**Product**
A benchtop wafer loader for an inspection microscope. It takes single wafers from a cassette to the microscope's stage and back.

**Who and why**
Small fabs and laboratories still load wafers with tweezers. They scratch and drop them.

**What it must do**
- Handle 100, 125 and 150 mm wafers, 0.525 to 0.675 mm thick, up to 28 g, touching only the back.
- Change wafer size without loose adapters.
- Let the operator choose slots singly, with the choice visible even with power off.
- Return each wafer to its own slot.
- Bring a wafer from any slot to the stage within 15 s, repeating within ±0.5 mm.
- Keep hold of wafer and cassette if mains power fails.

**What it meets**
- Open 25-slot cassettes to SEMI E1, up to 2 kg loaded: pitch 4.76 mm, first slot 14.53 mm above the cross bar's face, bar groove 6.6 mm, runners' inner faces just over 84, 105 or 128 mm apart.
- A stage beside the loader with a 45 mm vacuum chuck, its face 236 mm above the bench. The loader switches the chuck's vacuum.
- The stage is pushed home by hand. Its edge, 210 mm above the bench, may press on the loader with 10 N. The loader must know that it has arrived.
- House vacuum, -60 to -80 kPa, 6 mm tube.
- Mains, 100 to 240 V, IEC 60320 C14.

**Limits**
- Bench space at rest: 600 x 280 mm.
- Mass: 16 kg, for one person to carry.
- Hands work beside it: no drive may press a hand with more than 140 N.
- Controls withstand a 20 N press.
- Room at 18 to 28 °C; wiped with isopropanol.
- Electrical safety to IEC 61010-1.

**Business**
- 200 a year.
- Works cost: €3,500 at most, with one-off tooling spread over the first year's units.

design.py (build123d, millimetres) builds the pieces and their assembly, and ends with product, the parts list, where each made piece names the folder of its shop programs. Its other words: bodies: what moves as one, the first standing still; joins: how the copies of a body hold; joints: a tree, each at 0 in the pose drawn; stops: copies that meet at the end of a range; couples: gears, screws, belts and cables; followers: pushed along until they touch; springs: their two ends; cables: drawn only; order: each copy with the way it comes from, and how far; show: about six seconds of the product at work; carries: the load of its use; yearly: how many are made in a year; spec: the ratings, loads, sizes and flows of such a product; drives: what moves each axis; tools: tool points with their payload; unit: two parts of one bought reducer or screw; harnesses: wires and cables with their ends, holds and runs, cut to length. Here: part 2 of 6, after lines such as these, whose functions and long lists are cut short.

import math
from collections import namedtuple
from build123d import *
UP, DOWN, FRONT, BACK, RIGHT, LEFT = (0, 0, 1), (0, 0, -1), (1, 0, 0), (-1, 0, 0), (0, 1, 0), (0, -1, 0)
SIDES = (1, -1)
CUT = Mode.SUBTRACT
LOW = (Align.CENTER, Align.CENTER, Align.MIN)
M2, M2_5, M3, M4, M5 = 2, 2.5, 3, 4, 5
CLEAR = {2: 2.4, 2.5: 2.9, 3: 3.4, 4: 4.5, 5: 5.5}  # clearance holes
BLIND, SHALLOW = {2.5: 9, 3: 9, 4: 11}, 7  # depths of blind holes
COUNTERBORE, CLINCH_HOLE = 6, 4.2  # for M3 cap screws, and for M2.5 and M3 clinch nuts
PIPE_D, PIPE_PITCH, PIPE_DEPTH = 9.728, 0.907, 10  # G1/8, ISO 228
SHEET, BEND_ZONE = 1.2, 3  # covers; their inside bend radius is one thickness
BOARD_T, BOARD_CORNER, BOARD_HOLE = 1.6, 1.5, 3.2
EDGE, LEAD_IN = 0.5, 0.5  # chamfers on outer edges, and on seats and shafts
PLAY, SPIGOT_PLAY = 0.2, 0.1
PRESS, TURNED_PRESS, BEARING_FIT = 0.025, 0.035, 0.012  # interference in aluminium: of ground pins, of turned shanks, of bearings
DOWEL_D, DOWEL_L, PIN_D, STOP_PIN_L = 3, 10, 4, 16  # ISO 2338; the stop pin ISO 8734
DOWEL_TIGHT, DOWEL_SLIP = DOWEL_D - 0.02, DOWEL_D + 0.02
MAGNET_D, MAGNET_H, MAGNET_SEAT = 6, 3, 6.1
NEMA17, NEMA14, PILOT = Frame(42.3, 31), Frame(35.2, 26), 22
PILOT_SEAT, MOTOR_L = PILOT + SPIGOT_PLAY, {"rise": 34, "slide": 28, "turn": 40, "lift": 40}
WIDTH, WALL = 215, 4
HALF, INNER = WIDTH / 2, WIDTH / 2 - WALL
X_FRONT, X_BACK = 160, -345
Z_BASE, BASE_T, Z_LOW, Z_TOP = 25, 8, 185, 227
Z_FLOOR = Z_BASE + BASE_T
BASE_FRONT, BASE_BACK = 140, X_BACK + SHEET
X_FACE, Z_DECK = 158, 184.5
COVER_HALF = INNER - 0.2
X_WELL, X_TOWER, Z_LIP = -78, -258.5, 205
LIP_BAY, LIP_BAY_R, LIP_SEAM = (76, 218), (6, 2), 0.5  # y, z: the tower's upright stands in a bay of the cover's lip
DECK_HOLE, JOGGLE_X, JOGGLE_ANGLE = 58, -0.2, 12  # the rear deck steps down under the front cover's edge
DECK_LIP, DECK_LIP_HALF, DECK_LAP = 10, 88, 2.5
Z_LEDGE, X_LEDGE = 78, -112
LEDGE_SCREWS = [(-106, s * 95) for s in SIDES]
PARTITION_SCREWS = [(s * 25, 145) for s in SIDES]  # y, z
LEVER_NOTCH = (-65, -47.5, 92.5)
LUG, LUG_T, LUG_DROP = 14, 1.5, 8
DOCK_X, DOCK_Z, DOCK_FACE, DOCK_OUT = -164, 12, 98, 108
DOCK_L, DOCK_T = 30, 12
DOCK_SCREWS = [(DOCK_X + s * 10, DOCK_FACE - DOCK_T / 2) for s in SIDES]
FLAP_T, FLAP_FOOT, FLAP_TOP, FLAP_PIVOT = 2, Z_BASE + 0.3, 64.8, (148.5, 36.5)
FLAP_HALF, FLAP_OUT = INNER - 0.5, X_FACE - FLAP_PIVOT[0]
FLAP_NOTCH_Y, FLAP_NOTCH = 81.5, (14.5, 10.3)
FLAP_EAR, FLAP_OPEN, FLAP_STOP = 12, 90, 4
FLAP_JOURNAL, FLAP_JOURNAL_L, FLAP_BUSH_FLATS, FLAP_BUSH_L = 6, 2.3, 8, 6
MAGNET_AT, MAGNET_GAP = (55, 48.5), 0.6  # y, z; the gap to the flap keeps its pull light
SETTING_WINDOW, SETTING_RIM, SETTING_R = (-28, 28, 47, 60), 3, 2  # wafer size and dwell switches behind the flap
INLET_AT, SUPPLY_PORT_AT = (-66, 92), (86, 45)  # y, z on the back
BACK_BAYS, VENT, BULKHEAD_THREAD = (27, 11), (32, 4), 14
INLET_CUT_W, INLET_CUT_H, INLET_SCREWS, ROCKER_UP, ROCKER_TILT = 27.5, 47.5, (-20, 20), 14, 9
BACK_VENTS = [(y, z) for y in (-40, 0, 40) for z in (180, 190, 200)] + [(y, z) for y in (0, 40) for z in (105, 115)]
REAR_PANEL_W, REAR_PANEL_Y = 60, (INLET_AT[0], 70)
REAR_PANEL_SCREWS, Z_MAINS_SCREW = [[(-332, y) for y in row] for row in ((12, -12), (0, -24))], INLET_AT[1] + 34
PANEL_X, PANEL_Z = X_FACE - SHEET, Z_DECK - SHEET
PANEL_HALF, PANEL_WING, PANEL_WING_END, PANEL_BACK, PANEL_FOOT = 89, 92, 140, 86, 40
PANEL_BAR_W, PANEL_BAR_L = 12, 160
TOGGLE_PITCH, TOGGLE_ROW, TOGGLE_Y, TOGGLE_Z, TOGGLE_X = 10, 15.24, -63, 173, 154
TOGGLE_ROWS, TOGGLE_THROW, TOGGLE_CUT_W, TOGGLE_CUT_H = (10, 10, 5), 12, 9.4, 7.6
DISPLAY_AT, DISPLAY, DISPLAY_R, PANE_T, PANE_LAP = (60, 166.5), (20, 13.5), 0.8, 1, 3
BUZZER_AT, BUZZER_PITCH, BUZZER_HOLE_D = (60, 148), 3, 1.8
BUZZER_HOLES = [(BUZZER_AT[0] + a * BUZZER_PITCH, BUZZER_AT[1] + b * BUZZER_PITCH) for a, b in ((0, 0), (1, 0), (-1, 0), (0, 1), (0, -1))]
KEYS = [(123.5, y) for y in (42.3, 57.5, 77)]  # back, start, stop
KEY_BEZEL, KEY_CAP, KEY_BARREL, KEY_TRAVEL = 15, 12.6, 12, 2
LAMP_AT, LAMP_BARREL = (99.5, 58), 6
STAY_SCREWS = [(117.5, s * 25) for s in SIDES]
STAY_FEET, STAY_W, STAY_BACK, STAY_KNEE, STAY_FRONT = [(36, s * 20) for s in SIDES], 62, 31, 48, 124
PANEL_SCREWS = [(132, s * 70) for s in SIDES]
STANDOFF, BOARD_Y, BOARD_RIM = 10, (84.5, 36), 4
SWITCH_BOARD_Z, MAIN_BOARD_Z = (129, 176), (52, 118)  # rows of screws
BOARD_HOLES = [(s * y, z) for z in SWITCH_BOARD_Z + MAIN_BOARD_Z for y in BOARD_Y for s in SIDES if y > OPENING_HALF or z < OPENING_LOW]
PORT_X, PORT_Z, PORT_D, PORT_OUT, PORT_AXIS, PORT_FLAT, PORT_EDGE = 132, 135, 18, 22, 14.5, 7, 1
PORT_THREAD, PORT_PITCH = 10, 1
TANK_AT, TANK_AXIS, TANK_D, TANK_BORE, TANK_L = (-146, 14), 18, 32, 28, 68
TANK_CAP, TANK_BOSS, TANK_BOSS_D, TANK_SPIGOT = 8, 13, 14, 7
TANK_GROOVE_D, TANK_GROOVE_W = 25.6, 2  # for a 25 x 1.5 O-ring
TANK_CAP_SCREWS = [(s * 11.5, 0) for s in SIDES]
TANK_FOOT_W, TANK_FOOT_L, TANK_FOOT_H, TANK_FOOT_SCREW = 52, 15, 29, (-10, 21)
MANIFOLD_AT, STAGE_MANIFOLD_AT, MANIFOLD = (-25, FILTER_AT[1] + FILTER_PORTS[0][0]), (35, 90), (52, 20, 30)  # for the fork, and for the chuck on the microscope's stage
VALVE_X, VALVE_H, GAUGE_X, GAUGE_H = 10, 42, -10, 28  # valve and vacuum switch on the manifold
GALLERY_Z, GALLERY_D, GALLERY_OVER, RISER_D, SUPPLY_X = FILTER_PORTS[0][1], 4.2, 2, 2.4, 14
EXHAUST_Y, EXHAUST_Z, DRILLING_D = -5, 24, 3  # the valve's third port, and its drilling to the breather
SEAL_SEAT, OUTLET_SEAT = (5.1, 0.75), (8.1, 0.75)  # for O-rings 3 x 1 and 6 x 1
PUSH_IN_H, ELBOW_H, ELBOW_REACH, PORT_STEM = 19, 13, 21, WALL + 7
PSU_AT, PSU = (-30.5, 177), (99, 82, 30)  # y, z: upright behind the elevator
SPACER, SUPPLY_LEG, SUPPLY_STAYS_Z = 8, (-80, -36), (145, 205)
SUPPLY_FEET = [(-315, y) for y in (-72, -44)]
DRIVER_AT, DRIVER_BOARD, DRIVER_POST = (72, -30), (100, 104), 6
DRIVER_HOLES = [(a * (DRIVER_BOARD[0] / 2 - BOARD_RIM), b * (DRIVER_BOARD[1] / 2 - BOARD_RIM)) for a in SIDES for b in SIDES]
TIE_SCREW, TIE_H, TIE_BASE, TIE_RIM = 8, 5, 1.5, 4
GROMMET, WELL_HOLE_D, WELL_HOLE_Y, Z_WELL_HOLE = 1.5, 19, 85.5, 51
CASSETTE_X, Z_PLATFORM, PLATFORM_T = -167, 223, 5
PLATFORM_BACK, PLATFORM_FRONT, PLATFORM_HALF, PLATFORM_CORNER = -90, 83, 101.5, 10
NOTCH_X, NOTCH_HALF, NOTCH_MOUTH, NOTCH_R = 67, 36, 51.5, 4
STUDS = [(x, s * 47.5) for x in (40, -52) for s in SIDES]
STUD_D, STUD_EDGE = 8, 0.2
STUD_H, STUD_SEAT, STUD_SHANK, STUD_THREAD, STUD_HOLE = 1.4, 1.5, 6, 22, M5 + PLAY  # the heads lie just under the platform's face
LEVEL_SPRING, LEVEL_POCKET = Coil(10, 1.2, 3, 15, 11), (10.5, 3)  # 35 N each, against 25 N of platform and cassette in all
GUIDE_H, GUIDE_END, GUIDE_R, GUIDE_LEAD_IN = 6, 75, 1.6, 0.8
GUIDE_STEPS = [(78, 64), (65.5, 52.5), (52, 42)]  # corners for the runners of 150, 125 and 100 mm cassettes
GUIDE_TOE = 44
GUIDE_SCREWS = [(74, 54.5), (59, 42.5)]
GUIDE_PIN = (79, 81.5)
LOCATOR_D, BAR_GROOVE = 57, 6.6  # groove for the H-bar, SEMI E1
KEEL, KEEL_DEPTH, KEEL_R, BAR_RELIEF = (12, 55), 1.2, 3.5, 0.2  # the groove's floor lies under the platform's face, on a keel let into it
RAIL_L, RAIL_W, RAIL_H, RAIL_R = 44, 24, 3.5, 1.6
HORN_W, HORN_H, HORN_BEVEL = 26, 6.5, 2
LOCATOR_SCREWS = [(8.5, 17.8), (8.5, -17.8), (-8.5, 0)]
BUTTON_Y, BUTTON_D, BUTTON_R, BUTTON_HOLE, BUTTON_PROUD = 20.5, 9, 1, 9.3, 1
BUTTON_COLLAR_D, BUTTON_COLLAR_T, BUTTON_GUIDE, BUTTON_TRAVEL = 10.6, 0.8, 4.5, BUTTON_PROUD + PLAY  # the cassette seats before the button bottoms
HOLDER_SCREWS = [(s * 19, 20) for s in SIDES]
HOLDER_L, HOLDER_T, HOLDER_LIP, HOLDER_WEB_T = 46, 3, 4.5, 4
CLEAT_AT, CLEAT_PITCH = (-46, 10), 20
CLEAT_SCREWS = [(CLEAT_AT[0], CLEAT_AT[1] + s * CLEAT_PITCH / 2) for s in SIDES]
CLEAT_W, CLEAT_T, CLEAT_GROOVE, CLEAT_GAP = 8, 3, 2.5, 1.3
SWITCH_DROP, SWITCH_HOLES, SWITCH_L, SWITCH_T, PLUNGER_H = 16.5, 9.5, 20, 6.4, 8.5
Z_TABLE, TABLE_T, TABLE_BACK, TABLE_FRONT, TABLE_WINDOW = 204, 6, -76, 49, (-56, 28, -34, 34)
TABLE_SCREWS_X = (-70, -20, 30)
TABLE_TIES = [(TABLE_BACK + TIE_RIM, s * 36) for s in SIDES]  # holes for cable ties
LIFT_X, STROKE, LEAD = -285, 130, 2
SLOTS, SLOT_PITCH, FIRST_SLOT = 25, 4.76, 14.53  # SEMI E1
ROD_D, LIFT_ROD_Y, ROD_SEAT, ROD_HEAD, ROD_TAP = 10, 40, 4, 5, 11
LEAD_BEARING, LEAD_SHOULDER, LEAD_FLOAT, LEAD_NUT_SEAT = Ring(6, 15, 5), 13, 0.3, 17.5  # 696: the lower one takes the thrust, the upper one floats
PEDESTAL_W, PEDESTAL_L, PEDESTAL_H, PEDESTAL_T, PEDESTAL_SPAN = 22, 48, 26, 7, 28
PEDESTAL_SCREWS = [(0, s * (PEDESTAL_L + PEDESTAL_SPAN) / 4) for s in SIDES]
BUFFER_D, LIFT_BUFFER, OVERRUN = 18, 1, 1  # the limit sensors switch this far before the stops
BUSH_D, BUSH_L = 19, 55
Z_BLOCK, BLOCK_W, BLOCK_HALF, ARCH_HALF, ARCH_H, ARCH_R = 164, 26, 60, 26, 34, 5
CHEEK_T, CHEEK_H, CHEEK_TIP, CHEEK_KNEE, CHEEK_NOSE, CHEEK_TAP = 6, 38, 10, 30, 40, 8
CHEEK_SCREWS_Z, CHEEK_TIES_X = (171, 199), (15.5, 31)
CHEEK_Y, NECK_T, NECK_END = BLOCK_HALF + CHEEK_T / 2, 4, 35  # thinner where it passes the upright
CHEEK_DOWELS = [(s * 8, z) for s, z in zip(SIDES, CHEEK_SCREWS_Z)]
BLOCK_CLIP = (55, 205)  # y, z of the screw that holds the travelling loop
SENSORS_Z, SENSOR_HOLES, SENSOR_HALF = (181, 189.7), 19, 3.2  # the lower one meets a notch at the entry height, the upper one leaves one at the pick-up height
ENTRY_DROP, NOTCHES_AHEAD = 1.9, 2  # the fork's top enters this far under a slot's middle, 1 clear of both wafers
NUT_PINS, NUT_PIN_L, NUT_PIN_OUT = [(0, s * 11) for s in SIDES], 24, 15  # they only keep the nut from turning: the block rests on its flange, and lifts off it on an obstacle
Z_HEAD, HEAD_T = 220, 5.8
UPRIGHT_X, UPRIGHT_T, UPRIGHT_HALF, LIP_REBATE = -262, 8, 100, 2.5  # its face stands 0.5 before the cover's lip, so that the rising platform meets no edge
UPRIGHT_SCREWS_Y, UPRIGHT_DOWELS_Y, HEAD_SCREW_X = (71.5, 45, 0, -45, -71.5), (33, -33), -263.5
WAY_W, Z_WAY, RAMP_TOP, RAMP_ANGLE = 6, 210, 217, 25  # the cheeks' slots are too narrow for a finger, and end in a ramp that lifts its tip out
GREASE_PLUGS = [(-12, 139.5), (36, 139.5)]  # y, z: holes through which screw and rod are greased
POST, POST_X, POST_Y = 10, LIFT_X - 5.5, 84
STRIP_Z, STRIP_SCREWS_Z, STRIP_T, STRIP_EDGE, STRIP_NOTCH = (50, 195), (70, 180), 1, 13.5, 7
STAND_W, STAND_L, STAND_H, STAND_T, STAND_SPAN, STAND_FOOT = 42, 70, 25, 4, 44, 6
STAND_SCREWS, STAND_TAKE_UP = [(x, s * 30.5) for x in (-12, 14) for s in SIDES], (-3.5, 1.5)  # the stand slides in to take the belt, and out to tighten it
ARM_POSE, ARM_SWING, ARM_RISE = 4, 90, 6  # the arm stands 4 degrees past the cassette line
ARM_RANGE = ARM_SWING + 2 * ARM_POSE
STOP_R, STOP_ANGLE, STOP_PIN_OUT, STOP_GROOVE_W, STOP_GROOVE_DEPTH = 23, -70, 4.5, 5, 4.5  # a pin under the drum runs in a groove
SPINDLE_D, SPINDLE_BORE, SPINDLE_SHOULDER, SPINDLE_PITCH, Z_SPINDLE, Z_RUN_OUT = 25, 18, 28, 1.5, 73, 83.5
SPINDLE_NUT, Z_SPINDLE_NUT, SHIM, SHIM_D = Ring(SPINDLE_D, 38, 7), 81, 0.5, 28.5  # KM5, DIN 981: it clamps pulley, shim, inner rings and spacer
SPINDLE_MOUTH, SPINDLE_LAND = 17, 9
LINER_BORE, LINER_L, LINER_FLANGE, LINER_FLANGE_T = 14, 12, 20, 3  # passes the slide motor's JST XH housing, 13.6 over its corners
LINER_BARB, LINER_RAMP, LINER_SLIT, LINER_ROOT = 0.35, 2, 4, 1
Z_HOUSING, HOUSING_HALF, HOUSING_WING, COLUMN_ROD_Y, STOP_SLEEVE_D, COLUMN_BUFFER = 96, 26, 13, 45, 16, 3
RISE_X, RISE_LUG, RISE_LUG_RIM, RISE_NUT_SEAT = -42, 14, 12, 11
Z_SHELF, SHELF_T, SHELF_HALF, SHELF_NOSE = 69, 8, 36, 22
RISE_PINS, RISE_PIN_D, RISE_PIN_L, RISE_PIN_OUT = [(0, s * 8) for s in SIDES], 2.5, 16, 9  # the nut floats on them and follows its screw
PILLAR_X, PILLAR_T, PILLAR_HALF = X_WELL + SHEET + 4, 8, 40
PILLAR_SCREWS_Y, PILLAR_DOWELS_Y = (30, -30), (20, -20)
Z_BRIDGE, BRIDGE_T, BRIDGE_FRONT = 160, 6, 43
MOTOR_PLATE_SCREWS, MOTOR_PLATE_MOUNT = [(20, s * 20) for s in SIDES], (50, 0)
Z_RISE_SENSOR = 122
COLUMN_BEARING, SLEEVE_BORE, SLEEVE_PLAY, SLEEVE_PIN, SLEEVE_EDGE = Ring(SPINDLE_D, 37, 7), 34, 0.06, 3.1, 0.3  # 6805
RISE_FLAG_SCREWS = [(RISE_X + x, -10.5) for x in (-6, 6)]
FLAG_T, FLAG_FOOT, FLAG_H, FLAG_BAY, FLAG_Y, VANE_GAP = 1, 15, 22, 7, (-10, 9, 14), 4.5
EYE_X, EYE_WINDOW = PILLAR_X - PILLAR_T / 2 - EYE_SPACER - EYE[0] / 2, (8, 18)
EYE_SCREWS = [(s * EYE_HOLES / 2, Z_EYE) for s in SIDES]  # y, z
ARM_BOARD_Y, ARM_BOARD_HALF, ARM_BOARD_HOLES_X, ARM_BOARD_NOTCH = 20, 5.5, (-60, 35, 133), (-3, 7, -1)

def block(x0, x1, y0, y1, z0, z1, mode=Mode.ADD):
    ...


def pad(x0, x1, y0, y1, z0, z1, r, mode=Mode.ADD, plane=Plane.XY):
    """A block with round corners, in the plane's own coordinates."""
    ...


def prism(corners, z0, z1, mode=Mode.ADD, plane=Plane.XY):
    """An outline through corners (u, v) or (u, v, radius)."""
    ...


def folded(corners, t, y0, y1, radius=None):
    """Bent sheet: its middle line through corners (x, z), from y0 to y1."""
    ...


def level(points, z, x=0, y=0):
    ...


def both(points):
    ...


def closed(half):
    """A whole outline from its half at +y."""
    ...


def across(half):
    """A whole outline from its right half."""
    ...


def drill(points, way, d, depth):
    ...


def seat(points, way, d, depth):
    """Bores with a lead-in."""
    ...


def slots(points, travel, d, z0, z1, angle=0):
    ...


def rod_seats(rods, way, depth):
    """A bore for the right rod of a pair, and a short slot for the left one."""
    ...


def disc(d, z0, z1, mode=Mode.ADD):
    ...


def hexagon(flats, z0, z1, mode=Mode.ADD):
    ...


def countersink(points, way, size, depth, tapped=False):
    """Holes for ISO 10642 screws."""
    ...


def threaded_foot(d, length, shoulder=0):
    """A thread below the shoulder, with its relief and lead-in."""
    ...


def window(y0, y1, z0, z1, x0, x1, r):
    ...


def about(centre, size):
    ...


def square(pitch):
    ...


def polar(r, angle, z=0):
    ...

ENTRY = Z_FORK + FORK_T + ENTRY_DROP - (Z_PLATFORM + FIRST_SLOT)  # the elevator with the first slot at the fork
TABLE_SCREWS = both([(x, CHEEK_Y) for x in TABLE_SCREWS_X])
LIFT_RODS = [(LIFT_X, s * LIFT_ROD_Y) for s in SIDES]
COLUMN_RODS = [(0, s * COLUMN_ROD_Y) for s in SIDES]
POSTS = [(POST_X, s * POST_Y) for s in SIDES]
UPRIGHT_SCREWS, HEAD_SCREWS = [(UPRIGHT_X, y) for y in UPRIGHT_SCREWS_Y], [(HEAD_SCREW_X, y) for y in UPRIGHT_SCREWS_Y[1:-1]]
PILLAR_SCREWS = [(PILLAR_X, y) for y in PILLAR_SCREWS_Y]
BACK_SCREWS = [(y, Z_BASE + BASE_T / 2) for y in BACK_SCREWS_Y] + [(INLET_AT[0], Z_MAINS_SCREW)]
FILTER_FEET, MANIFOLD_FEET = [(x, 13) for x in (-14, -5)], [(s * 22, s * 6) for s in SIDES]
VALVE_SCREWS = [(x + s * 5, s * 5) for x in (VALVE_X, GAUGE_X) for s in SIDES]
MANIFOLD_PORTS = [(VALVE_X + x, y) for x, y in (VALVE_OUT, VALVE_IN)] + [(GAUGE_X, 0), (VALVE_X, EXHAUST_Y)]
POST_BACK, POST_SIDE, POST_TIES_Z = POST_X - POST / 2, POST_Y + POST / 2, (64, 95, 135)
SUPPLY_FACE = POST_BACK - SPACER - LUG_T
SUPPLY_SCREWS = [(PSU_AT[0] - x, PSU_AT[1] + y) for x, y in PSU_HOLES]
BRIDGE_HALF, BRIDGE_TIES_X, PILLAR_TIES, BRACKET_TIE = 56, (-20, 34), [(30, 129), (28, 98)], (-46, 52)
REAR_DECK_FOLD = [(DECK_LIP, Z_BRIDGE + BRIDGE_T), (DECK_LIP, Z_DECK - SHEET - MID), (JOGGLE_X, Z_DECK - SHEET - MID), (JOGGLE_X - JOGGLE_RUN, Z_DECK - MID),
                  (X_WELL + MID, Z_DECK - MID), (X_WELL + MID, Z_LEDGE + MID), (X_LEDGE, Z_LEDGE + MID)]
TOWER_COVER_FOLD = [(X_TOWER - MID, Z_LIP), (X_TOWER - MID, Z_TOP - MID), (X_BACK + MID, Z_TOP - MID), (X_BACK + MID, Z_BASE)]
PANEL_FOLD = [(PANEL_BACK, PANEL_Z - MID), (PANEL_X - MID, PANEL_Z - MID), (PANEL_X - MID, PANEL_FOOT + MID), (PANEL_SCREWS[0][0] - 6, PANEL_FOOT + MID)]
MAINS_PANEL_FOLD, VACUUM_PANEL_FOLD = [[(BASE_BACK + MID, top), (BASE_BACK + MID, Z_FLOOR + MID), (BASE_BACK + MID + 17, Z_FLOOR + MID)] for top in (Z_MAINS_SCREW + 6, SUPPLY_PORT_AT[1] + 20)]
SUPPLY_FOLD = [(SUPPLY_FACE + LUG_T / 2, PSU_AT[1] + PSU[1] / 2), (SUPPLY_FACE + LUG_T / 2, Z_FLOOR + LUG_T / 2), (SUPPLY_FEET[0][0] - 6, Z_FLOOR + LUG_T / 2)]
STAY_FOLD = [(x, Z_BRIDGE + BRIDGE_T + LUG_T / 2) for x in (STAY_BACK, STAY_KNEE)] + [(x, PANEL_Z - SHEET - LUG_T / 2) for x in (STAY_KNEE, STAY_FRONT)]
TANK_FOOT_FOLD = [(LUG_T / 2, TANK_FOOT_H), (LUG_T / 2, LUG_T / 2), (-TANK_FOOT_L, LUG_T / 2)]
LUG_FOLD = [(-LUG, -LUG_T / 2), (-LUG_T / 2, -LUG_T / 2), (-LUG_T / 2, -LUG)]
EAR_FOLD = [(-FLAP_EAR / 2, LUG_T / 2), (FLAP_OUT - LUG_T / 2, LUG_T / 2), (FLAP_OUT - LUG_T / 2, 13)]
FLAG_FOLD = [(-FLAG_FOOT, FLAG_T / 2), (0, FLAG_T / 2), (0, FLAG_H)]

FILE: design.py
def make_rear_deck():
    with BuildPart() as deck:
        folded(REAR_DECK_FOLD, SHEET, -COVER_HALF, COVER_HALF)
        disc(DECK_HOLE, Z_BRIDGE, Z_DECK, CUT)
        block(0, DECK_LIP + SHEET, -DECK_HOLE / 2, DECK_HOLE / 2, Z_BRIDGE, Z_DECK, CUT)
        for s in SIDES:  # room for the front cover's lugs
            block(DECK_LAP, DECK_LIP + SHEET, s * DECK_LIP_HALF, s * INNER, Z_BRIDGE, Z_DECK, CUT)
        block(*LEVER_NOTCH, INNER, Z_DECK - SHEET, Z_DECK, CUT)
        drill(level(LEDGE_SCREWS, Z_LEDGE), UP, CLEAR[3], SHEET)
        pad(*about((EYE_X, 0), EYE_WINDOW), Z_LEDGE, Z_LEDGE + SHEET, 2, CUT)
        drill([(X_WELL, y, z) for y, z in PARTITION_SCREWS], FRONT, CLEAR[3], SHEET)
    return deck.part


def lip_outline(beyond, seam=0):
    """Corners (y, z) of what lies between the height `beyond` and a line that runs `seam` under the edge of the tower cover's lip."""
    (y, z), (outer, inner) = LIP_BAY, LIP_BAY_R
    return across([(y - seam, z - seam, inner - seam), (y - seam, Z_LIP - seam, outer + seam), (HALF, Z_LIP - seam), (HALF, beyond)])


def make_tower_cover():
    with BuildPart() as cover:
        folded(TOWER_COVER_FOLD, SHEET, -COVER_HALF, COVER_HALF)
        prism(lip_outline(Z_FLOOR), X_TOWER - SHEET, X_TOWER, CUT, Plane.YZ)
        for (y, z), reach in zip((INLET_AT, SUPPLY_PORT_AT), BACK_BAYS):
            window(y - reach, y + reach, 0, z + reach, X_BACK, BASE_BACK, 3)
        with BuildSketch(Plane.YZ.offset(X_BACK)):
            with Locations(*BACK_VENTS):
                SlotOverall(*VENT)
        extrude(amount=SHEET, mode=CUT)
        drill([(X_BACK, y, z) for y, z in BACK_SCREWS], FRONT, CLEAR[3], SHEET)
    return cover.part


def make_cover_lug():
    """Spot-welded under a cover; x = 0 lies on the wall."""
    with BuildPart() as lug:
        folded(LUG_FOLD, LUG_T, -LUG / 2, LUG / 2)
        drill([(0, 0, -LUG_DROP)], BACK, CLINCH_HOLE, LUG_T)
    return lug.part


def make_flap():
    """About its pivot."""
    top, (wide, deep) = FLAP_TOP - FLAP_PIVOT[1], FLAP_NOTCH
    with BuildPart() as flap:
        pad(-FLAP_HALF, FLAP_HALF, FLAP_FOOT - FLAP_PIVOT[1], top, FLAP_OUT, FLAP_OUT + FLAP_T, FLAP_T, plane=Plane.YZ)
        for s in SIDES:
            window(*about((s * FLAP_NOTCH_Y, top), (wide, 2 * deep)), FLAP_OUT, FLAP_OUT + FLAP_T, 2)  # finger notches
    return flap.part


def make_flap_ear():
    """Spot-welded behind the flap; z = 0 is its outer face, z the pivot."""
    with BuildPart() as ear:
        folded(EAR_FOLD, LUG_T, -FLAP_EAR / 2, FLAP_EAR / 2)
        disc(FLAP_JOURNAL + PLAY, 0, LUG_T, CUT)
    return ear.part


def make_flap_bush():
    with BuildPart() as bush:
        disc(FLAP_JOURNAL, 0, FLAP_JOURNAL_L)
        hexagon(FLAP_BUSH_FLATS, FLAP_JOURNAL_L, FLAP_BUSH_L)
        disc(M3, 0, FLAP_BUSH_L, CUT)
    return bush.part


def make_dock_block():
    """Carries the screw that sets the distance to the microscope's base."""
    with BuildPart() as dock:
        block(-DOCK_L / 2, DOCK_L / 2, -DOCK_T, 0, -DOCK_T / 2, Z_BASE - DOCK_Z)
        drill([(0, 0, 0)], LEFT, M5, DOCK_T)
        drill(level(DOCK_SCREWS, Z_BASE - DOCK_Z, -DOCK_X, -DOCK_FACE), DOWN, M4, BLIND[4])
    return dock.part


def rear_panel(fold, screws):
    folded(fold, SHEET, -REAR_PANEL_W / 2, REAR_PANEL_W / 2)
    drill(level(screws, Z_FLOOR), UP, CLEAR[3], SHEET)


def make_mains_panel():
    with BuildPart() as panel:
        rear_panel(MAINS_PANEL_FOLD, REAR_PANEL_SCREWS[0])
        window(*about((0, INLET_AT[1]), (INLET_CUT_W, INLET_CUT_H)), BASE_BACK, BASE_BACK + SHEET, 1)  # IEC 60320 C14 module
        drill([(BASE_BACK, y, INLET_AT[1]) for y in INLET_SCREWS], FRONT, CLEAR[3], SHEET)
        drill([(BASE_BACK, 0, Z_MAINS_SCREW)], FRONT, CLINCH_HOLE, SHEET)
    return panel.part


def make_vacuum_panel():
    with BuildPart() as panel:
        rear_panel(VACUUM_PANEL_FOLD, REAR_PANEL_SCREWS[1])
        drill([(BASE_BACK, SUPPLY_PORT_AT[0] - REAR_PANEL_Y[1], SUPPLY_PORT_AT[1])], FRONT, BULKHEAD_THREAD + PLAY, SHEET)
    return panel.part


def make_supply_bracket():
    """Carries the power supply, and screens the mains from the elevator."""
    _, edge, shoulder, _ = about(PSU_AT, PSU)
    with BuildPart() as bracket:
        folded(SUPPLY_FOLD, LUG_T, -POST_SIDE, edge)
        for leg, beyond in zip(SUPPLY_LEG, (-HALF, HALF)):
            window(leg, beyond, 0, shoulder, X_BACK, POST_BACK, 4)
        drill(level(SUPPLY_FEET, Z_FLOOR), UP, CLEAR[3], LUG_T)
        drill([(SUPPLY_FACE, y, z) for y, z in SUPPLY_SCREWS] + [(SUPPLY_FACE, -POST_Y, z) for z in SUPPLY_STAYS_Z], FRONT, CLEAR[3], LUG_T)
        drill([(SUPPLY_FACE, *BRACKET_TIE)], FRONT, CLINCH_HOLE, LUG_T)
    return bracket.part


# Vacuum line

def make_hose_port():
    """z = 0 seats on the left wall; the flat faces +x."""
    with BuildPart() as port:
        disc(PORT_D, 0, PORT_OUT)
        chamfer(port.edges().sort_by(Axis.Z)[-1], PORT_EDGE)
        threaded_foot(PORT_THREAD, PORT_STEM)  # M10 x 1
        block(PORT_FLAT, PORT_D, -PORT_D, PORT_D, 0, PORT_OUT, CUT)
        drill([(PORT_FLAT, 0, PORT_AXIS)], BACK, PIPE_D, PIPE_DEPTH)
        disc(M5, -PORT_STEM, -WALL, CUT)  # M5 port
        disc(GALLERY_D, -WALL, PORT_AXIS, CUT)
    return port.part


def make_manifold():
    """The supply enters at the side; a gallery joins the valve's outlet, the vacuum switch and the port to the filter. To let a wafer go, the valve lets air in through the breather."""
    length, width, height = MANIFOLD
    with BuildPart() as manifold:
        Box(length, width, height, align=LOW)
        drill(level(MANIFOLD_FEET, 0), UP, CLEAR[3], height)
        drill(level(VALVE_SCREWS, height), DOWN, M2_5, SHALLOW)
        drill(level(MANIFOLD_PORTS[:-1], height), DOWN, RISER_D, height - GALLERY_Z)
        drill(level(MANIFOLD_PORTS[-1:], height), DOWN, RISER_D, height - EXHAUST_Z + GALLERY_OVER)
        drill(level(MANIFOLD_PORTS, height), DOWN, *SEAL_SEAT)
        drill([(SUPPLY_X, width / 2, GALLERY_Z)], LEFT, M5, width / 2 + GALLERY_OVER)
        drill([(-length / 2, 0, GALLERY_Z)], FRONT, M5, SHALLOW)
        drill([(-length / 2, 0, GALLERY_Z)], FRONT, GALLERY_D, length / 2 + MANIFOLD_PORTS[0][0] + GALLERY_OVER)
        drill([(length / 2, EXHAUST_Y, EXHAUST_Z)], BACK, M5, SHALLOW)
        drill([(length / 2, EXHAUST_Y, EXHAUST_Z)], BACK, DRILLING_D, length / 2 - VALVE_X + GALLERY_OVER)
    return manifold.part


def make_stage_manifold():
    """Its gallery is plugged at the end, and leaves downward through the base."""
    with BuildPart() as manifold:
        add(make_manifold())
        drill([(GAUGE_X, 0, 0)], UP, DRILLING_D, GALLERY_Z)
        drill([(GAUGE_X, 0, 0)], UP, *OUTLET_SEAT)
    return manifold.part


def make_tank_shell():
    """With the check valve, the tank keeps a wafer on the fork if the vacuum supply fails, with or without power."""
    with BuildPart() as shell:
        disc(TANK_D, 0, TANK_L)
        seat([(0, 0, 0)], UP, TANK_BORE, TANK_L)
        seat([(0, 0, TANK_L)], DOWN, TANK_BORE, TANK_L)
    return shell.part


def make_tank_cap():
    """z = 0 seats on the shell; the spigot carries an O-ring, the boss an M5 port and the foot."""
    spigot, root = TANK_BORE / 2 - SPIGOT_PLAY / 2, TANK_GROOVE_D / 2
    near, far = [(s * TANK_GROOVE_W - TANK_SPIGOT) / 2 for s in SIDES]
    with BuildPart() as cap:
        with BuildSketch(Plane.XZ):
            Polygon((0, -TANK_SPIGOT), (spigot, -TANK_SPIGOT), (spigot, far), (root, far), (root, near), (spigot, near), (spigot, 0),
                    (TANK_D / 2, 0), (TANK_D / 2, TANK_CAP), (TANK_BOSS_D / 2, TANK_CAP), (TANK_BOSS_D / 2, TANK_BOSS), (0, TANK_BOSS), align=None)
        revolve()
        ends = cap.edges().filter_by(GeomType.CIRCLE).sort_by(Axis.Z)
        chamfer([ends[0], ends[-1]], LEAD_IN)
        disc(GALLERY_D, -TANK_SPIGOT, TANK_BOSS, CUT)
        drill([(0, 0, TANK_BOSS)], DOWN, M5, SHALLOW)
        drill(level(TANK_CAP_SCREWS, TANK_CAP), DOWN, M3, SHALLOW)
    return cap.part


def make_tank_foot():
    """x = 0 lies on the cap; the foot turns in under the tank."""
    with BuildPart() as foot:
        folded(TANK_FOOT_FOLD, LUG_T, -TANK_FOOT_W / 2, TANK_FOOT_W / 2)
        drill([(0, 0, TANK_AXIS)], FRONT, TANK_BOSS_D + PLAY, LUG_T)
        drill([(0, y, TANK_AXIS) for y, _ in TANK_CAP_SCREWS], FRONT, CLEAR[3], LUG_T)
        drill(level(both([TANK_FOOT_SCREW]), 0), UP, CLEAR[3], LUG_T)
    return foot.part


# Control panel

def make_control_panel():
    inside = PANEL_X - SHEET
    with BuildPart() as panel:
        folded(PANEL_FOLD, SHEET, -PANEL_HALF, PANEL_HALF)
        block(PANEL_BACK, PANEL_WING_END, PANEL_HALF, PANEL_WING, PANEL_Z - SHEET, PANEL_Z)
        for row, n in enumerate(TOGGLE_ROWS):
            span = (n - 1) * TOGGLE_PITCH
            window(*about((TOGGLE_Y + span / 2, TOGGLE_Z - row * TOGGLE_ROW), (span + TOGGLE_CUT_W, TOGGLE_CUT_H)), inside, PANEL_X, SHEET / 2)
        window(*about(DISPLAY_AT, DISPLAY), inside, PANEL_X, DISPLAY_R)
        window(*SETTING_WINDOW, inside, PANEL_X, SETTING_R)
        drill([(inside, y, z) for y, z in BUZZER_HOLES], FRONT, BUZZER_HOLE_D, SHEET)
        drill([(inside, y, z) for y, z in BOARD_HOLES], FRONT, CLINCH_HOLE, SHEET)
        drill([(inside, *MAGNET_AT)], FRONT, MAGNET_SEAT, SHEET)
        drill(level(KEYS, PANEL_Z), DOWN, KEY_BARREL + PLAY, SHEET)
        drill([(*LAMP_AT, PANEL_Z)], DOWN, LAMP_BARREL + PLAY, SHEET)
        drill(level(STAY_SCREWS, PANEL_Z), DOWN, CLEAR[2.5], SHEET)
        drill(level(PANEL_SCREWS, PANEL_FOOT), UP, CLEAR[3], SHEET)
    return panel.part


def make_panel_foot():
    with BuildPart() as bar:
        Box(PANEL_BAR_W, PANEL_BAR_L, PANEL_FOOT - Z_FLOOR, align=LOW)
        drill([(0, y, 0) for _, y in PANEL_SCREWS], UP, CLEAR[3], PANEL_FOOT - Z_FLOOR)
    return bar.part


def make_panel_stay():
    low, high = Z_BRIDGE + BRIDGE_T, PANEL_Z - SHEET
    with BuildPart() as stay:
        folded(STAY_FOLD, LUG_T, -STAY_W / 2, STAY_W / 2)
        drill(level(STAY_FEET, low), UP, CLEAR[3], LUG_T)
        drill(level(STAY_SCREWS, high), DOWN, CLINCH_HOLE, LUG_T)
    return stay.part


def make_display_filter():
    with BuildPart() as pane:
        Box(PANE_T, *[size + 2 * PANE_LAP for size in DISPLAY], align=(Align.MAX, Align.CENTER, Align.CENTER))
    return pane.part


def circuit_board(length, width, holes):
    with BuildPart() as board:
        pad(*about((0, 0), (length, width)), 0, BOARD_T, BOARD_CORNER)
        drill(level(holes, 0), UP, BOARD_HOLE, BOARD_T)
    return board.part


def panel_board(rows):
    """Its parts face the back of the machine: x runs to the left, y up."""
    return circuit_board(2 * (BOARD_Y[0] + BOARD_RIM), rows[1] - rows[0] + 2 * BOARD_RIM, [(y, z - sum(rows) / 2) for y, z in BOARD_HOLES if z in rows])


def make_switch_board():
    return panel_board(SWITCH_BOARD_Z)


def make_main_board():
    return panel_board(MAIN_BOARD_Z)


def make_driver_board():
    return circuit_board(*DRIVER_BOARD, DRIVER_HOLES)

def make_arm_board():
    """Hall sensors for the fork's two ends of travel."""
    with BuildPart() as board:
        pad(ARM_BOARD_HOLES_X[0] - BOARD_RIM, ARM_BOARD_HOLES_X[-1] + BOARD_RIM, -ARM_BOARD_HALF, ARM_BOARD_HALF, 0, BOARD_T, BOARD_CORNER)
        pad(*ARM_BOARD_NOTCH, 2 * ARM_BOARD_HALF, 0, BOARD_T, 2, CUT)  # way for its lead
        drill([(x, 0, 0) for x in ARM_BOARD_HOLES_X], UP, BOARD_HOLE, BOARD_T)
    return board.part


# Platform

def make_platform():
    """Its face is the datum on which cassettes of every size stand."""
    c = PLATFORM_CORNER
    with BuildPart() as plate:
        prism(closed([(NOTCH_X, NOTCH_HALF, NOTCH_R), (PLATFORM_FRONT, NOTCH_MOUTH), (PLATFORM_FRONT, PLATFORM_HALF - c), (PLATFORM_FRONT - c, PLATFORM_HALF),
                      (PLATFORM_BACK + c, PLATFORM_HALF), (PLATFORM_BACK, PLATFORM_HALF - c)]), -PLATFORM_T, 0)
        pad(*about((0, 0), [size + PLAY for size in KEEL]), -KEEL_DEPTH, 0, KEEL_R, CUT)
        drill(level(STUDS, 0), DOWN, STUD_D + 2 * PLAY, STUD_SEAT)
        drill(level(STUDS, 0), DOWN, STUD_SHANK, PLATFORM_T)
        drill(level(both([GUIDE_PIN]), 0), DOWN, PIN_D - PRESS, PLATFORM_T)
        drill(level(both(GUIDE_SCREWS) + LOCATOR_SCREWS, 0), DOWN, M2_5, PLATFORM_T)
        drill(level(HOLDER_SCREWS + CLEAT_SCREWS, 0), DOWN, M3, PLATFORM_T)
        drill([(0, BUTTON_Y, 0)], DOWN, BUTTON_COLLAR_D + 2 * PLAY, KEEL_DEPTH + BUTTON_COLLAR_T + BUTTON_TRAVEL)
        drill([(0, BUTTON_Y, 0)], DOWN, BUTTON_GUIDE, PLATFORM_T)
    return plate.part


def make_right_guide():
    stairs, y = [], GUIDE_END
    for corner in GUIDE_STEPS:
        stairs += [(corner[0], y), (*corner, GUIDE_R)]
        y = corner[1]
    with BuildPart() as guide:
        prism([(PLATFORM_FRONT, NOTCH_MOUTH), (PLATFORM_FRONT, GUIDE_END), *stairs, (GUIDE_TOE, y), (GUIDE_TOE, NOTCH_HALF), (NOTCH_X, NOTCH_HALF)], 0, GUIDE_H)
        chamfer(guide.faces().sort_by(Axis.Z)[-1].edges(), GUIDE_LEAD_IN)
        drill(level(GUIDE_SCREWS, 0), UP, CLEAR[2.5], GUIDE_H)
    return guide.part


def make_left_guide():
    with BuildPart() as guide:
        add(make_right_guide())
        mirror(about=Plane.XZ, mode=Mode.REPLACE)
    return guide.part


def make_locator():
    """Two low rails, and at each end a pair of horns that lead the cassette's cross bar into the groove."""
    half, rail = BAR_GROOVE / 2, (-RAIL_L / 2, RAIL_L / 2)
    flank = [(half, -BAR_RELIEF), (half, HORN_H - HORN_BEVEL), (half + HORN_BEVEL, HORN_H)]
    with BuildPart() as locator:
        disc(LOCATOR_D, 0, HORN_H)
        chamfer(locator.edges().sort_by(Axis.Z)[-1], HORN_BEVEL)
        block(-HORN_W / 2, HORN_W / 2, -LOCATOR_D, LOCATOR_D, 0, HORN_H, Mode.INTERSECT)
        block(-HORN_W, HORN_W, *rail, RAIL_H, HORN_H, CUT)
        for s in SIDES:
            pad(s * RAIL_W / 2, s * HORN_W, *rail, 0, RAIL_H, RAIL_R, CUT)
        pad(*about((0, 0), KEEL), -KEEL_DEPTH, 0, KEEL_R)
        prism(flank + [(-x, z) for x, z in flank[::-1]], -LOCATOR_D, LOCATOR_D, CUT, Plane.XZ)
        drill([(0, BUTTON_Y, -KEEL_DEPTH)], UP, BUTTON_HOLE, KEEL_DEPTH + HORN_H)
        drill(level(LOCATOR_SCREWS, 0), UP, CLEAR[2.5], RAIL_H)
    return locator.part


def make_rest_stud():
    """Pressed into the platform, whose face is z = 0; a nut under the table draws it down against a spring."""
    with BuildPart() as stud:
        disc(STUD_D, -STUD_SEAT, STUD_H - STUD_SEAT)
        disc(STUD_SHANK + TURNED_PRESS, -PLATFORM_T, -STUD_SEAT)
        ends = stud.edges().filter_by(GeomType.CIRCLE).sort_by(Axis.Z)
        chamfer([ends[0], ends[-1]], STUD_EDGE)
        threaded_foot(M5, STUD_THREAD, -PLATFORM_T)
    return stud.part


def coil_spring(coil):
    return ring(coil.outside - 2 * coil.wire, coil.outside, coil.fitted)


def make_levelling_spring():
    return coil_spring(LEVEL_SPRING)


def make_cassette_button():
    with BuildPart() as button:
        disc(BUTTON_D, -KEEL_DEPTH, BUTTON_PROUD)
        fillet(button.edges().sort_by(Axis.Z)[-1], BUTTON_R)
        disc(BUTTON_COLLAR_D, -KEEL_DEPTH - BUTTON_COLLAR_T, -KEEL_DEPTH)
        disc(BUTTON_GUIDE - SPIGOT_PLAY, PLUNGER_H - SWITCH_DROP, -KEEL_DEPTH)
    return button.part


def make_switch_holder():
    face, under = SWITCH_T / 2, -PLATFORM_T
    with BuildPart() as holder:
        block(-HOLDER_L / 2, HOLDER_L / 2, -HOLDER_LIP, face + HOLDER_WEB_T, under - HOLDER_T, under)
        block(-SWITCH_L / 2, SWITCH_L / 2, face, face + HOLDER_WEB_T, -SWITCH_DROP - HOLDER_T, under)
        drill(level(HOLDER_SCREWS, under, 0, -BUTTON_Y), DOWN, CLEAR[3], HOLDER_T)
        drill([(0, 0, under)], DOWN, BUTTON_GUIDE + 1, HOLDER_T)
        drill([(s * SWITCH_HOLES / 2, face, -SWITCH_DROP) for s in SIDES], RIGHT, M2, HOLDER_WEB_T)
    return holder.part


def make_platform_cleat():
    with BuildPart() as cleat:  # grips the cassette switch's lead
        pad(*about((0, 0), (CLEAT_W, CLEAT_PITCH + CLEAT_W)), 0, CLEAT_T, 1)
        block(*about((0, 0), (CLEAT_W, CLEAT_GROOVE)), 0, CLEAT_GAP, CUT)
        drill([(0, s * CLEAT_PITCH / 2, 0) for s in SIDES], UP, CLEAR[3], CLEAT_T)
    return cleat.part


def make_lift_table():
    half = BLOCK_HALF + CHEEK_T
    with BuildPart() as table:
        pad(TABLE_BACK, TABLE_FRONT, -half, half, 0, TABLE_T, 3)
        pad(*TABLE_WINDOW, 0, TABLE_T, TABLE_T, CUT)
        drill(level(STUDS, 0), UP, STUD_HOLE, TABLE_T)
        drill(level(STUDS, TABLE_T), DOWN, *LEVEL_POCKET)
        drill(level(TABLE_SCREWS + TABLE_TIES, 0), UP, CLEAR[3], TABLE_T)
    return table.part


# Elevator

def make_lift_cheek():
    """x = 0 on the lead screw, z = 0 under the table."""
    out, face = CASSETTE_X - LIFT_X, -CHEEK_T / 2
    with BuildPart() as cheek:
        prism([(-BLOCK_W / 2, 0), (-BLOCK_W / 2, -CHEEK_H), (CHEEK_KNEE, -CHEEK_H), (out + CHEEK_NOSE, -CHEEK_TIP), (out + CHEEK_NOSE, 0)], face, -face, plane=Plane.XZ)
        for s in SIDES:
            block(BLOCK_W / 2, NECK_END, s * NECK_T / 2, s * CHEEK_T, -CHEEK_H, 0, CUT)
        drill([(out + x, 0, 0) for x in TABLE_SCREWS_X], DOWN, M3, CHEEK_TAP)
        drill([(0, face, z - Z_TABLE) for z in CHEEK_SCREWS_Z], RIGHT, CLEAR[4], CHEEK_T)
        drill([(x, face, z - Z_TABLE) for x, z in CHEEK_DOWELS], RIGHT, DOWEL_SLIP, CHEEK_T)
        drill([(s * SENSOR_HOLES / 2, face, z - Z_TABLE) for z in SENSORS_Z for s in SIDES], RIGHT, M3, CHEEK_T)
        drill([(x, face, -TIE_RIM) for x in CHEEK_TIES_X], RIGHT, CLEAR[3], CHEEK_T)  # for a cable tie on each side of the upright
    return cheek.part


def make_lift_block():
    with BuildPart() as lift:
        Box(BLOCK_W, 2 * BLOCK_HALF, BUSH_L, align=LOW)
        window(-ARCH_HALF, ARCH_HALF, -ARCH_H, ARCH_H, -BLOCK_W, BLOCK_W, ARCH_R)
        seat(level(LIFT_RODS, 0, -LIFT_X), UP, BUSH_D, BUSH_L)
        disc(LEAD_NUT_SEAT, 0, BUSH_L, CUT)
        drill(level(NUT_PINS, ARCH_H), UP, DOWEL_TIGHT, NUT_PIN_L - NUT_PIN_OUT + 2)
        drill([(-BLOCK_W / 2, BLOCK_CLIP[0], BLOCK_CLIP[1] - Z_BLOCK)], FRONT, M3, CHEEK_TAP)
        for s in SIDES:
            drill([(0, s * BLOCK_HALF, z - Z_BLOCK) for z in CHEEK_SCREWS_Z], (0, -s, 0), M4, CHEEK_TAP)
            drill([(x, s * BLOCK_HALF, z - Z_BLOCK) for x, z in CHEEK_DOWELS], (0, -s, 0), DOWEL_TIGHT, SHALLOW)
    return lift.part


def guide_rod(length, d=ROD_D, thread=M4):
    """Hardened shaft, ground to g6; its seats are H7."""
    with BuildPart() as rod:
        disc(d, 0, length)
        chamfer(rod.edges().filter_by(GeomType.CIRCLE), LEAD_IN)
        disc(thread, 0, ROD_TAP, CUT)
    return rod.part


def make_lift_rod():
    return guide_rod(Z_HEAD + ROD_HEAD - Z_FLOOR + ROD_SEAT)


def make_tower_upright():
    """The whole back wall of the well; it is lowered over the cheeks."""
    face, (along, inward, _) = UPRIGHT_T / 2, polar(1, RAMP_ANGLE)
    with BuildPart() as upright:
        block(-face, face, -UPRIGHT_HALF, UPRIGHT_HALF, Z_FLOOR, Z_HEAD)
        prism(lip_outline(Z_TOP, LIP_SEAM), face - LIP_REBATE, face, CUT, Plane.YZ)
        with BuildSketch(Plane.YZ):
            with Locations(*[(s * CHEEK_Y, Z_WAY / 2) for s in SIDES]):
                SlotOverall(Z_WAY, WAY_W, rotation=90)
        extrude(amount=face, both=True, mode=CUT)
        with BuildSketch(Plane((face, 0, RAMP_TOP), x_dir=RIGHT, z_dir=(-inward, 0, -along))):  # ramps
            with Locations(*[(s * CHEEK_Y, UPRIGHT_T) for s in SIDES]):
                SlotOverall(2 * UPRIGHT_T, WAY_W, rotation=90)
        extrude(amount=UPRIGHT_T / inward, mode=CUT)
        for side in SIDES:  # for the looms and the inlet tube
            seat([(side * face, s * WELL_HOLE_Y, Z_WELL_HOLE) for s in SIDES], (-side, 0, 0), WELL_HOLE_D, UPRIGHT_T)
        drill([(0, y, Z_FLOOR) for y in UPRIGHT_SCREWS_Y], UP, M3, BLIND[3])
        drill([(0, y, Z_FLOOR) for y in UPRIGHT_DOWELS_Y], UP, DOWEL_SLIP, SHALLOW)
        drill(level(HEAD_SCREWS, Z_HEAD, -UPRIGHT_X), DOWN, M2_5, BLIND[2.5])
        countersink([(face, y, z) for y, z in GREASE_PLUGS], BACK, M3, UPRIGHT_T, tapped=True)
    return upright.part


def make_tower_post():
    tall = Z_HEAD - Z_FLOOR
    with BuildPart() as post:
        Box(POST, POST, tall, align=LOW)
        drill([(0, 0, 0)], UP, M4, BLIND[4])
        drill([(0, 0, tall)], DOWN, M2_5, BLIND[2.5])
        drill([(POST / 2, 0, z - Z_FLOOR) for z in STRIP_SCREWS_Z + SUPPLY_STAYS_Z], BACK, M3, POST)
        drill([(0, POST / 2, z - Z_FLOOR) for z in POST_TIES_Z], LEFT, M3, POST)
    return post.part


def make_head_plate():
    front = UPRIGHT_X + UPRIGHT_T / 2 - LIP_REBATE - LIFT_X
    with BuildPart() as head:
        pad(-BLOCK_W / 2, front, -POST_SIDE, POST_SIDE, 0, HEAD_T, 2)
        rod_seats(level(LIFT_RODS, 0, -LIFT_X), UP, HEAD_T)
        seat([(0, 0, 0)], UP, LEAD_BEARING.outside, LEAD_BEARING.width - LIFT_BUFFER + LEAD_FLOAT)
        disc(LEAD_SHOULDER, 0, HEAD_T, CUT)
        countersink(level(HEAD_SCREWS + POSTS, HEAD_T, -LIFT_X), DOWN, M2_5, HEAD_T)
    return head.part


def sensor_strip(z0, z1):
    """x runs from the post toward the sensors, y up the tower."""
    block(-POST / 2, POST / 2, *STRIP_Z, 0, STRIP_T)
    block(POST / 2, STRIP_EDGE, z0, z1, 0, STRIP_T)
    drill([(0, z, 0) for z in STRIP_SCREWS_Z], UP, CLEAR[3], STRIP_T)


def make_slot_strip():
    first = SENSORS_Z[0] + ENTRY - SLOT_PITCH / 4
    with BuildPart() as strip:  # one notch for each slot of the cassette, and two more for the upper sensor
        sensor_strip(*STRIP_Z)
        with Locations(*[(STRIP_EDGE, first - k * SLOT_PITCH, 0) for k in range(-NOTCHES_AHEAD, SLOTS)]):
            Box(2 * STRIP_NOTCH, SLOT_PITCH / 2, STRIP_T, align=LOW, mode=CUT)
    return strip.part


def make_limit_strip():
    with BuildPart() as strip:  # its vane leaves a sensor at each end of the stroke
        sensor_strip(SENSORS_Z[0] - STROKE + OVERRUN, SENSORS_Z[1] - OVERRUN)
    return strip.part


def make_screw_pedestal():
    """Carries the thrust bearing above the pulley; its screws are tightened with the elevator down, which centres it."""
    with BuildPart() as pedestal:
        Box(PEDESTAL_W, PEDESTAL_L, PEDESTAL_H, align=LOW)
        Box(PEDESTAL_W, PEDESTAL_SPAN, PEDESTAL_H - PEDESTAL_T, align=LOW, mode=CUT)
        seat([(0, 0, PEDESTAL_H)], DOWN, LEAD_BEARING.outside - BEARING_FIT, LEAD_BEARING.width)
        disc(LEAD_SHOULDER, 0, PEDESTAL_H, CUT)
        drill(level(NUT_PINS, PEDESTAL_H), DOWN, CLEAR[4], PEDESTAL_T)  # the nut's pins dip in here
        drill(level(PEDESTAL_SCREWS, 0), UP, M4, BLIND[4])
    return pedestal.part


def make_motor_stand():
    slack, tight = STAND_TAKE_UP
    with BuildPart() as stand:
        Box(STAND_W, STAND_L, STAND_FOOT, align=LOW)
        Box(STAND_W, STAND_SPAN + 2 * STAND_T, STAND_H, align=LOW)
        Box(STAND_W, STAND_SPAN, STAND_H - STAND_T, align=LOW, mode=CUT)
        disc(PILOT_SEAT, 0, STAND_H, CUT)
        drill(level(square(NEMA17.pitch), STAND_H), DOWN, CLEAR[3], STAND_T)
        slots(level(STAND_SCREWS, 0, (slack + tight) / 2), tight - slack, CLEAR[3], 0, STAND_FOOT)
    return stand.part


# Column

def make_column_rod():
    return guide_rod(Z_BRIDGE + ROD_HEAD - Z_FLOOR + ROD_SEAT)


def make_stop_sleeve():
    return ring(ROD_D + PLAY, STOP_SLEEVE_D, Z_HOUSING - Z_FLOOR)


def make_column_upright():
    tall = Z_BRIDGE - Z_FLOOR
    with BuildPart() as upright:
        Box(PILLAR_T, 2 * PILLAR_HALF, tall, align=LOW)
        drill([(0, y, 0) for y in PILLAR_SCREWS_Y], UP, M4, BLIND[4])
        drill([(0, y, 0) for y in PILLAR_DOWELS_Y], UP, DOWEL_SLIP, SHALLOW)
        drill([(0, y, tall) for y in PILLAR_SCREWS_Y], DOWN, M4, BLIND[4])
        drill([(-PILLAR_T / 2, y, z - Z_FLOOR) for y, z in PARTITION_SCREWS + PILLAR_TIES + EYE_SCREWS + [(s * SENSOR_HOLES / 2, Z_RISE_SENSOR) for s in SIDES]], FRONT, M3, PILLAR_T)
        countersink([(-PILLAR_T / 2, y, Z_SHELF + SHELF_T / 2 - Z_FLOOR) for y in PILLAR_SCREWS_Y], FRONT, M4, PILLAR_T)
    return upright.part


def make_column_bridge():
    with BuildPart() as bridge:
        pad(PILLAR_X - PILLAR_T / 2, BRIDGE_FRONT, -BRIDGE_HALF, BRIDGE_HALF, 0, BRIDGE_T, 4)
        disc(DECK_HOLE, 0, BRIDGE_T, CUT)
        rod_seats(level(COLUMN_RODS, 0), UP, BRIDGE_T)
        drill(level(PILLAR_SCREWS, 0), UP, CLEAR[4], BRIDGE_T)
        drill(level(STAY_FEET, 0), UP, M3, BRIDGE_T)
        drill([(x, BRIDGE_HALF, BRIDGE_T / 2) for x in BRIDGE_TIES_X], LEFT, M3, SHALLOW)
    return bridge.part


def make_motor_shelf():
    back = PILLAR_X + PILLAR_T / 2 - RISE_X
    with BuildPart() as shelf:
        prism(closed([(SHELF_NOSE, SHELF_NOSE), (0, SHELF_HALF), (back, SHELF_HALF)]), 0, SHELF_T)
        disc(PILOT_SEAT, 0, SHELF_T, CUT)
        drill(level(square(NEMA17.pitch), 0), UP, CLEAR[3], SHELF_T)
        drill(level(square(NEMA17.pitch), SHELF_T), DOWN, COUNTERBORE, SHELF_T / 2)
        drill([(back, y, SHELF_T / 2) for y in PILLAR_SCREWS_Y], FRONT, M4, BLIND[4])
    return shelf.part


def make_spindle_housing():
    h, wing, tip = HOUSING_HALF, HOUSING_WING, COLUMN_ROD_Y + HOUSING_WING
    short = math.degrees((STOP_GROOVE_W - PIN_D) / 2 / STOP_R)
    with BuildPart() as housing:
        prism(closed([(h, h, 3), (wing, h, 9), (wing, tip, 6), (-wing, tip, 6), (-wing, h, 9), (-h, h, 3)]), 0, BUSH_L)
        pad(RISE_X - RISE_LUG_RIM, 0, -h, h, 0, RISE_LUG, 6)
        seat([(0, 0, 0)], UP, COLUMN_BEARING.outside - BEARING_FIT, BUSH_L)  # one bore for both bearings
        seat([(0, 0, BUSH_L)], DOWN, COLUMN_BEARING.outside - BEARING_FIT, BUSH_L)
        drill([(-h, 0, BUSH_L / 2)], FRONT, M3, h)
        seat(level(COLUMN_RODS, BUSH_L), DOWN, BUSH_D, BUSH_L)
        drill([(RISE_X, 0, 0)], UP, RISE_NUT_SEAT, RISE_LUG)
        drill(level(RISE_PINS, 0, RISE_X), UP, RISE_PIN_D - PRESS, RISE_LUG)
        drill(level(RISE_FLAG_SCREWS, 0), UP, M3, RISE_LUG)
        drill(level(MOTOR_PLATE_SCREWS, 0), UP, M4, BLIND[4])
        with BuildSketch(Plane.XY.offset(BUSH_L)):  # the groove's ends stop the arm's swing
            with BuildLine(mode=Mode.PRIVATE):
                swing = CenterArc((0, 0), STOP_R, STOP_ANGLE + ARM_POSE - ARM_RANGE + short, ARM_RANGE - 2 * short)
            SlotArc(swing, STOP_GROOVE_W)
        extrude(amount=STOP_GROOVE_DEPTH, dir=DOWN, mode=CUT)
    return housing.part


def make_bearing_sleeve():
    """The shoulder of both outer rings; a screw through the housing pins it."""
    tall = BUSH_L - 2 * COLUMN_BEARING.width
    with BuildPart() as sleeve:
        disc(COLUMN_BEARING.outside - SLEEVE_PLAY, 0, tall)
        chamfer(sleeve.edges().filter_by(GeomType.CIRCLE), SLEEVE_EDGE)
        disc(SLEEVE_BORE, 0, tall, CUT)
        drill([(0, 0, tall / 2)], BACK, SLEEVE_PIN, COLUMN_BEARING.outside)
    return sleeve.part


def make_spindle_spacer():
    """Between the inner rings, as long as the sleeve: the nut's force passes the balls by."""
    return ring(SPINDLE_D + SPIGOT_PLAY, SHIM_D, BUSH_L - 2 * COLUMN_BEARING.width)


def make_spindle_bush():
    """Guards the leads where they leave the spindle; four barbed fingers snap behind the land in its mouth."""
    bore, shank, barb, catch = LINER_BORE / 2, (SPINDLE_MOUTH - SPIGOT_PLAY) / 2, SPINDLE_MOUTH / 2 + LINER_BARB, SPINDLE_LAND + PLAY
    with BuildPart() as bush:
        with BuildSketch(Plane.XZ):
            Polygon((bore, -LINER_FLANGE_T), (LINER_FLANGE / 2, -LINER_FLANGE_T), (LINER_FLANGE / 2, 0), (shank, 0), (shank, catch), (barb, catch),
                    (barb, LINER_L - LINER_RAMP), (shank - LINER_BARB, LINER_L), (bore, LINER_L), align=None)
        revolve()
        with Locations((0, 0, LINER_ROOT)), PolarLocations(0, 2, start_angle=45, angular_range=180):
            Box(LINER_FLANGE, LINER_SLIT, LINER_L, align=LOW, mode=CUT)
    return bush.part


def make_rise_flag():
    """z = 0 on the housing's lug; the vane stands in the plane x = 0 and reaches along +y."""
    back, neck, vane = FLAG_Y
    reach = RISE_X - (PILLAR_X + PILLAR_T / 2) - VANE_GAP
    with BuildPart() as flag:
        folded(FLAG_FOLD, FLAG_T, back, reach)
        block(-FLAG_BAY, FLAG_T, back, neck, 0, FLAG_H, CUT)
        block(-FLAG_FOOT, FLAG_T, vane, reach, 0, Z_RISE_SENSOR - Z_HOUSING - RISE_LUG - OVERRUN, CUT)
        drill([(y, RISE_X - x, 0) for x, y in RISE_FLAG_SCREWS], UP, CLEAR[3], FLAG_T)
    return flag.part
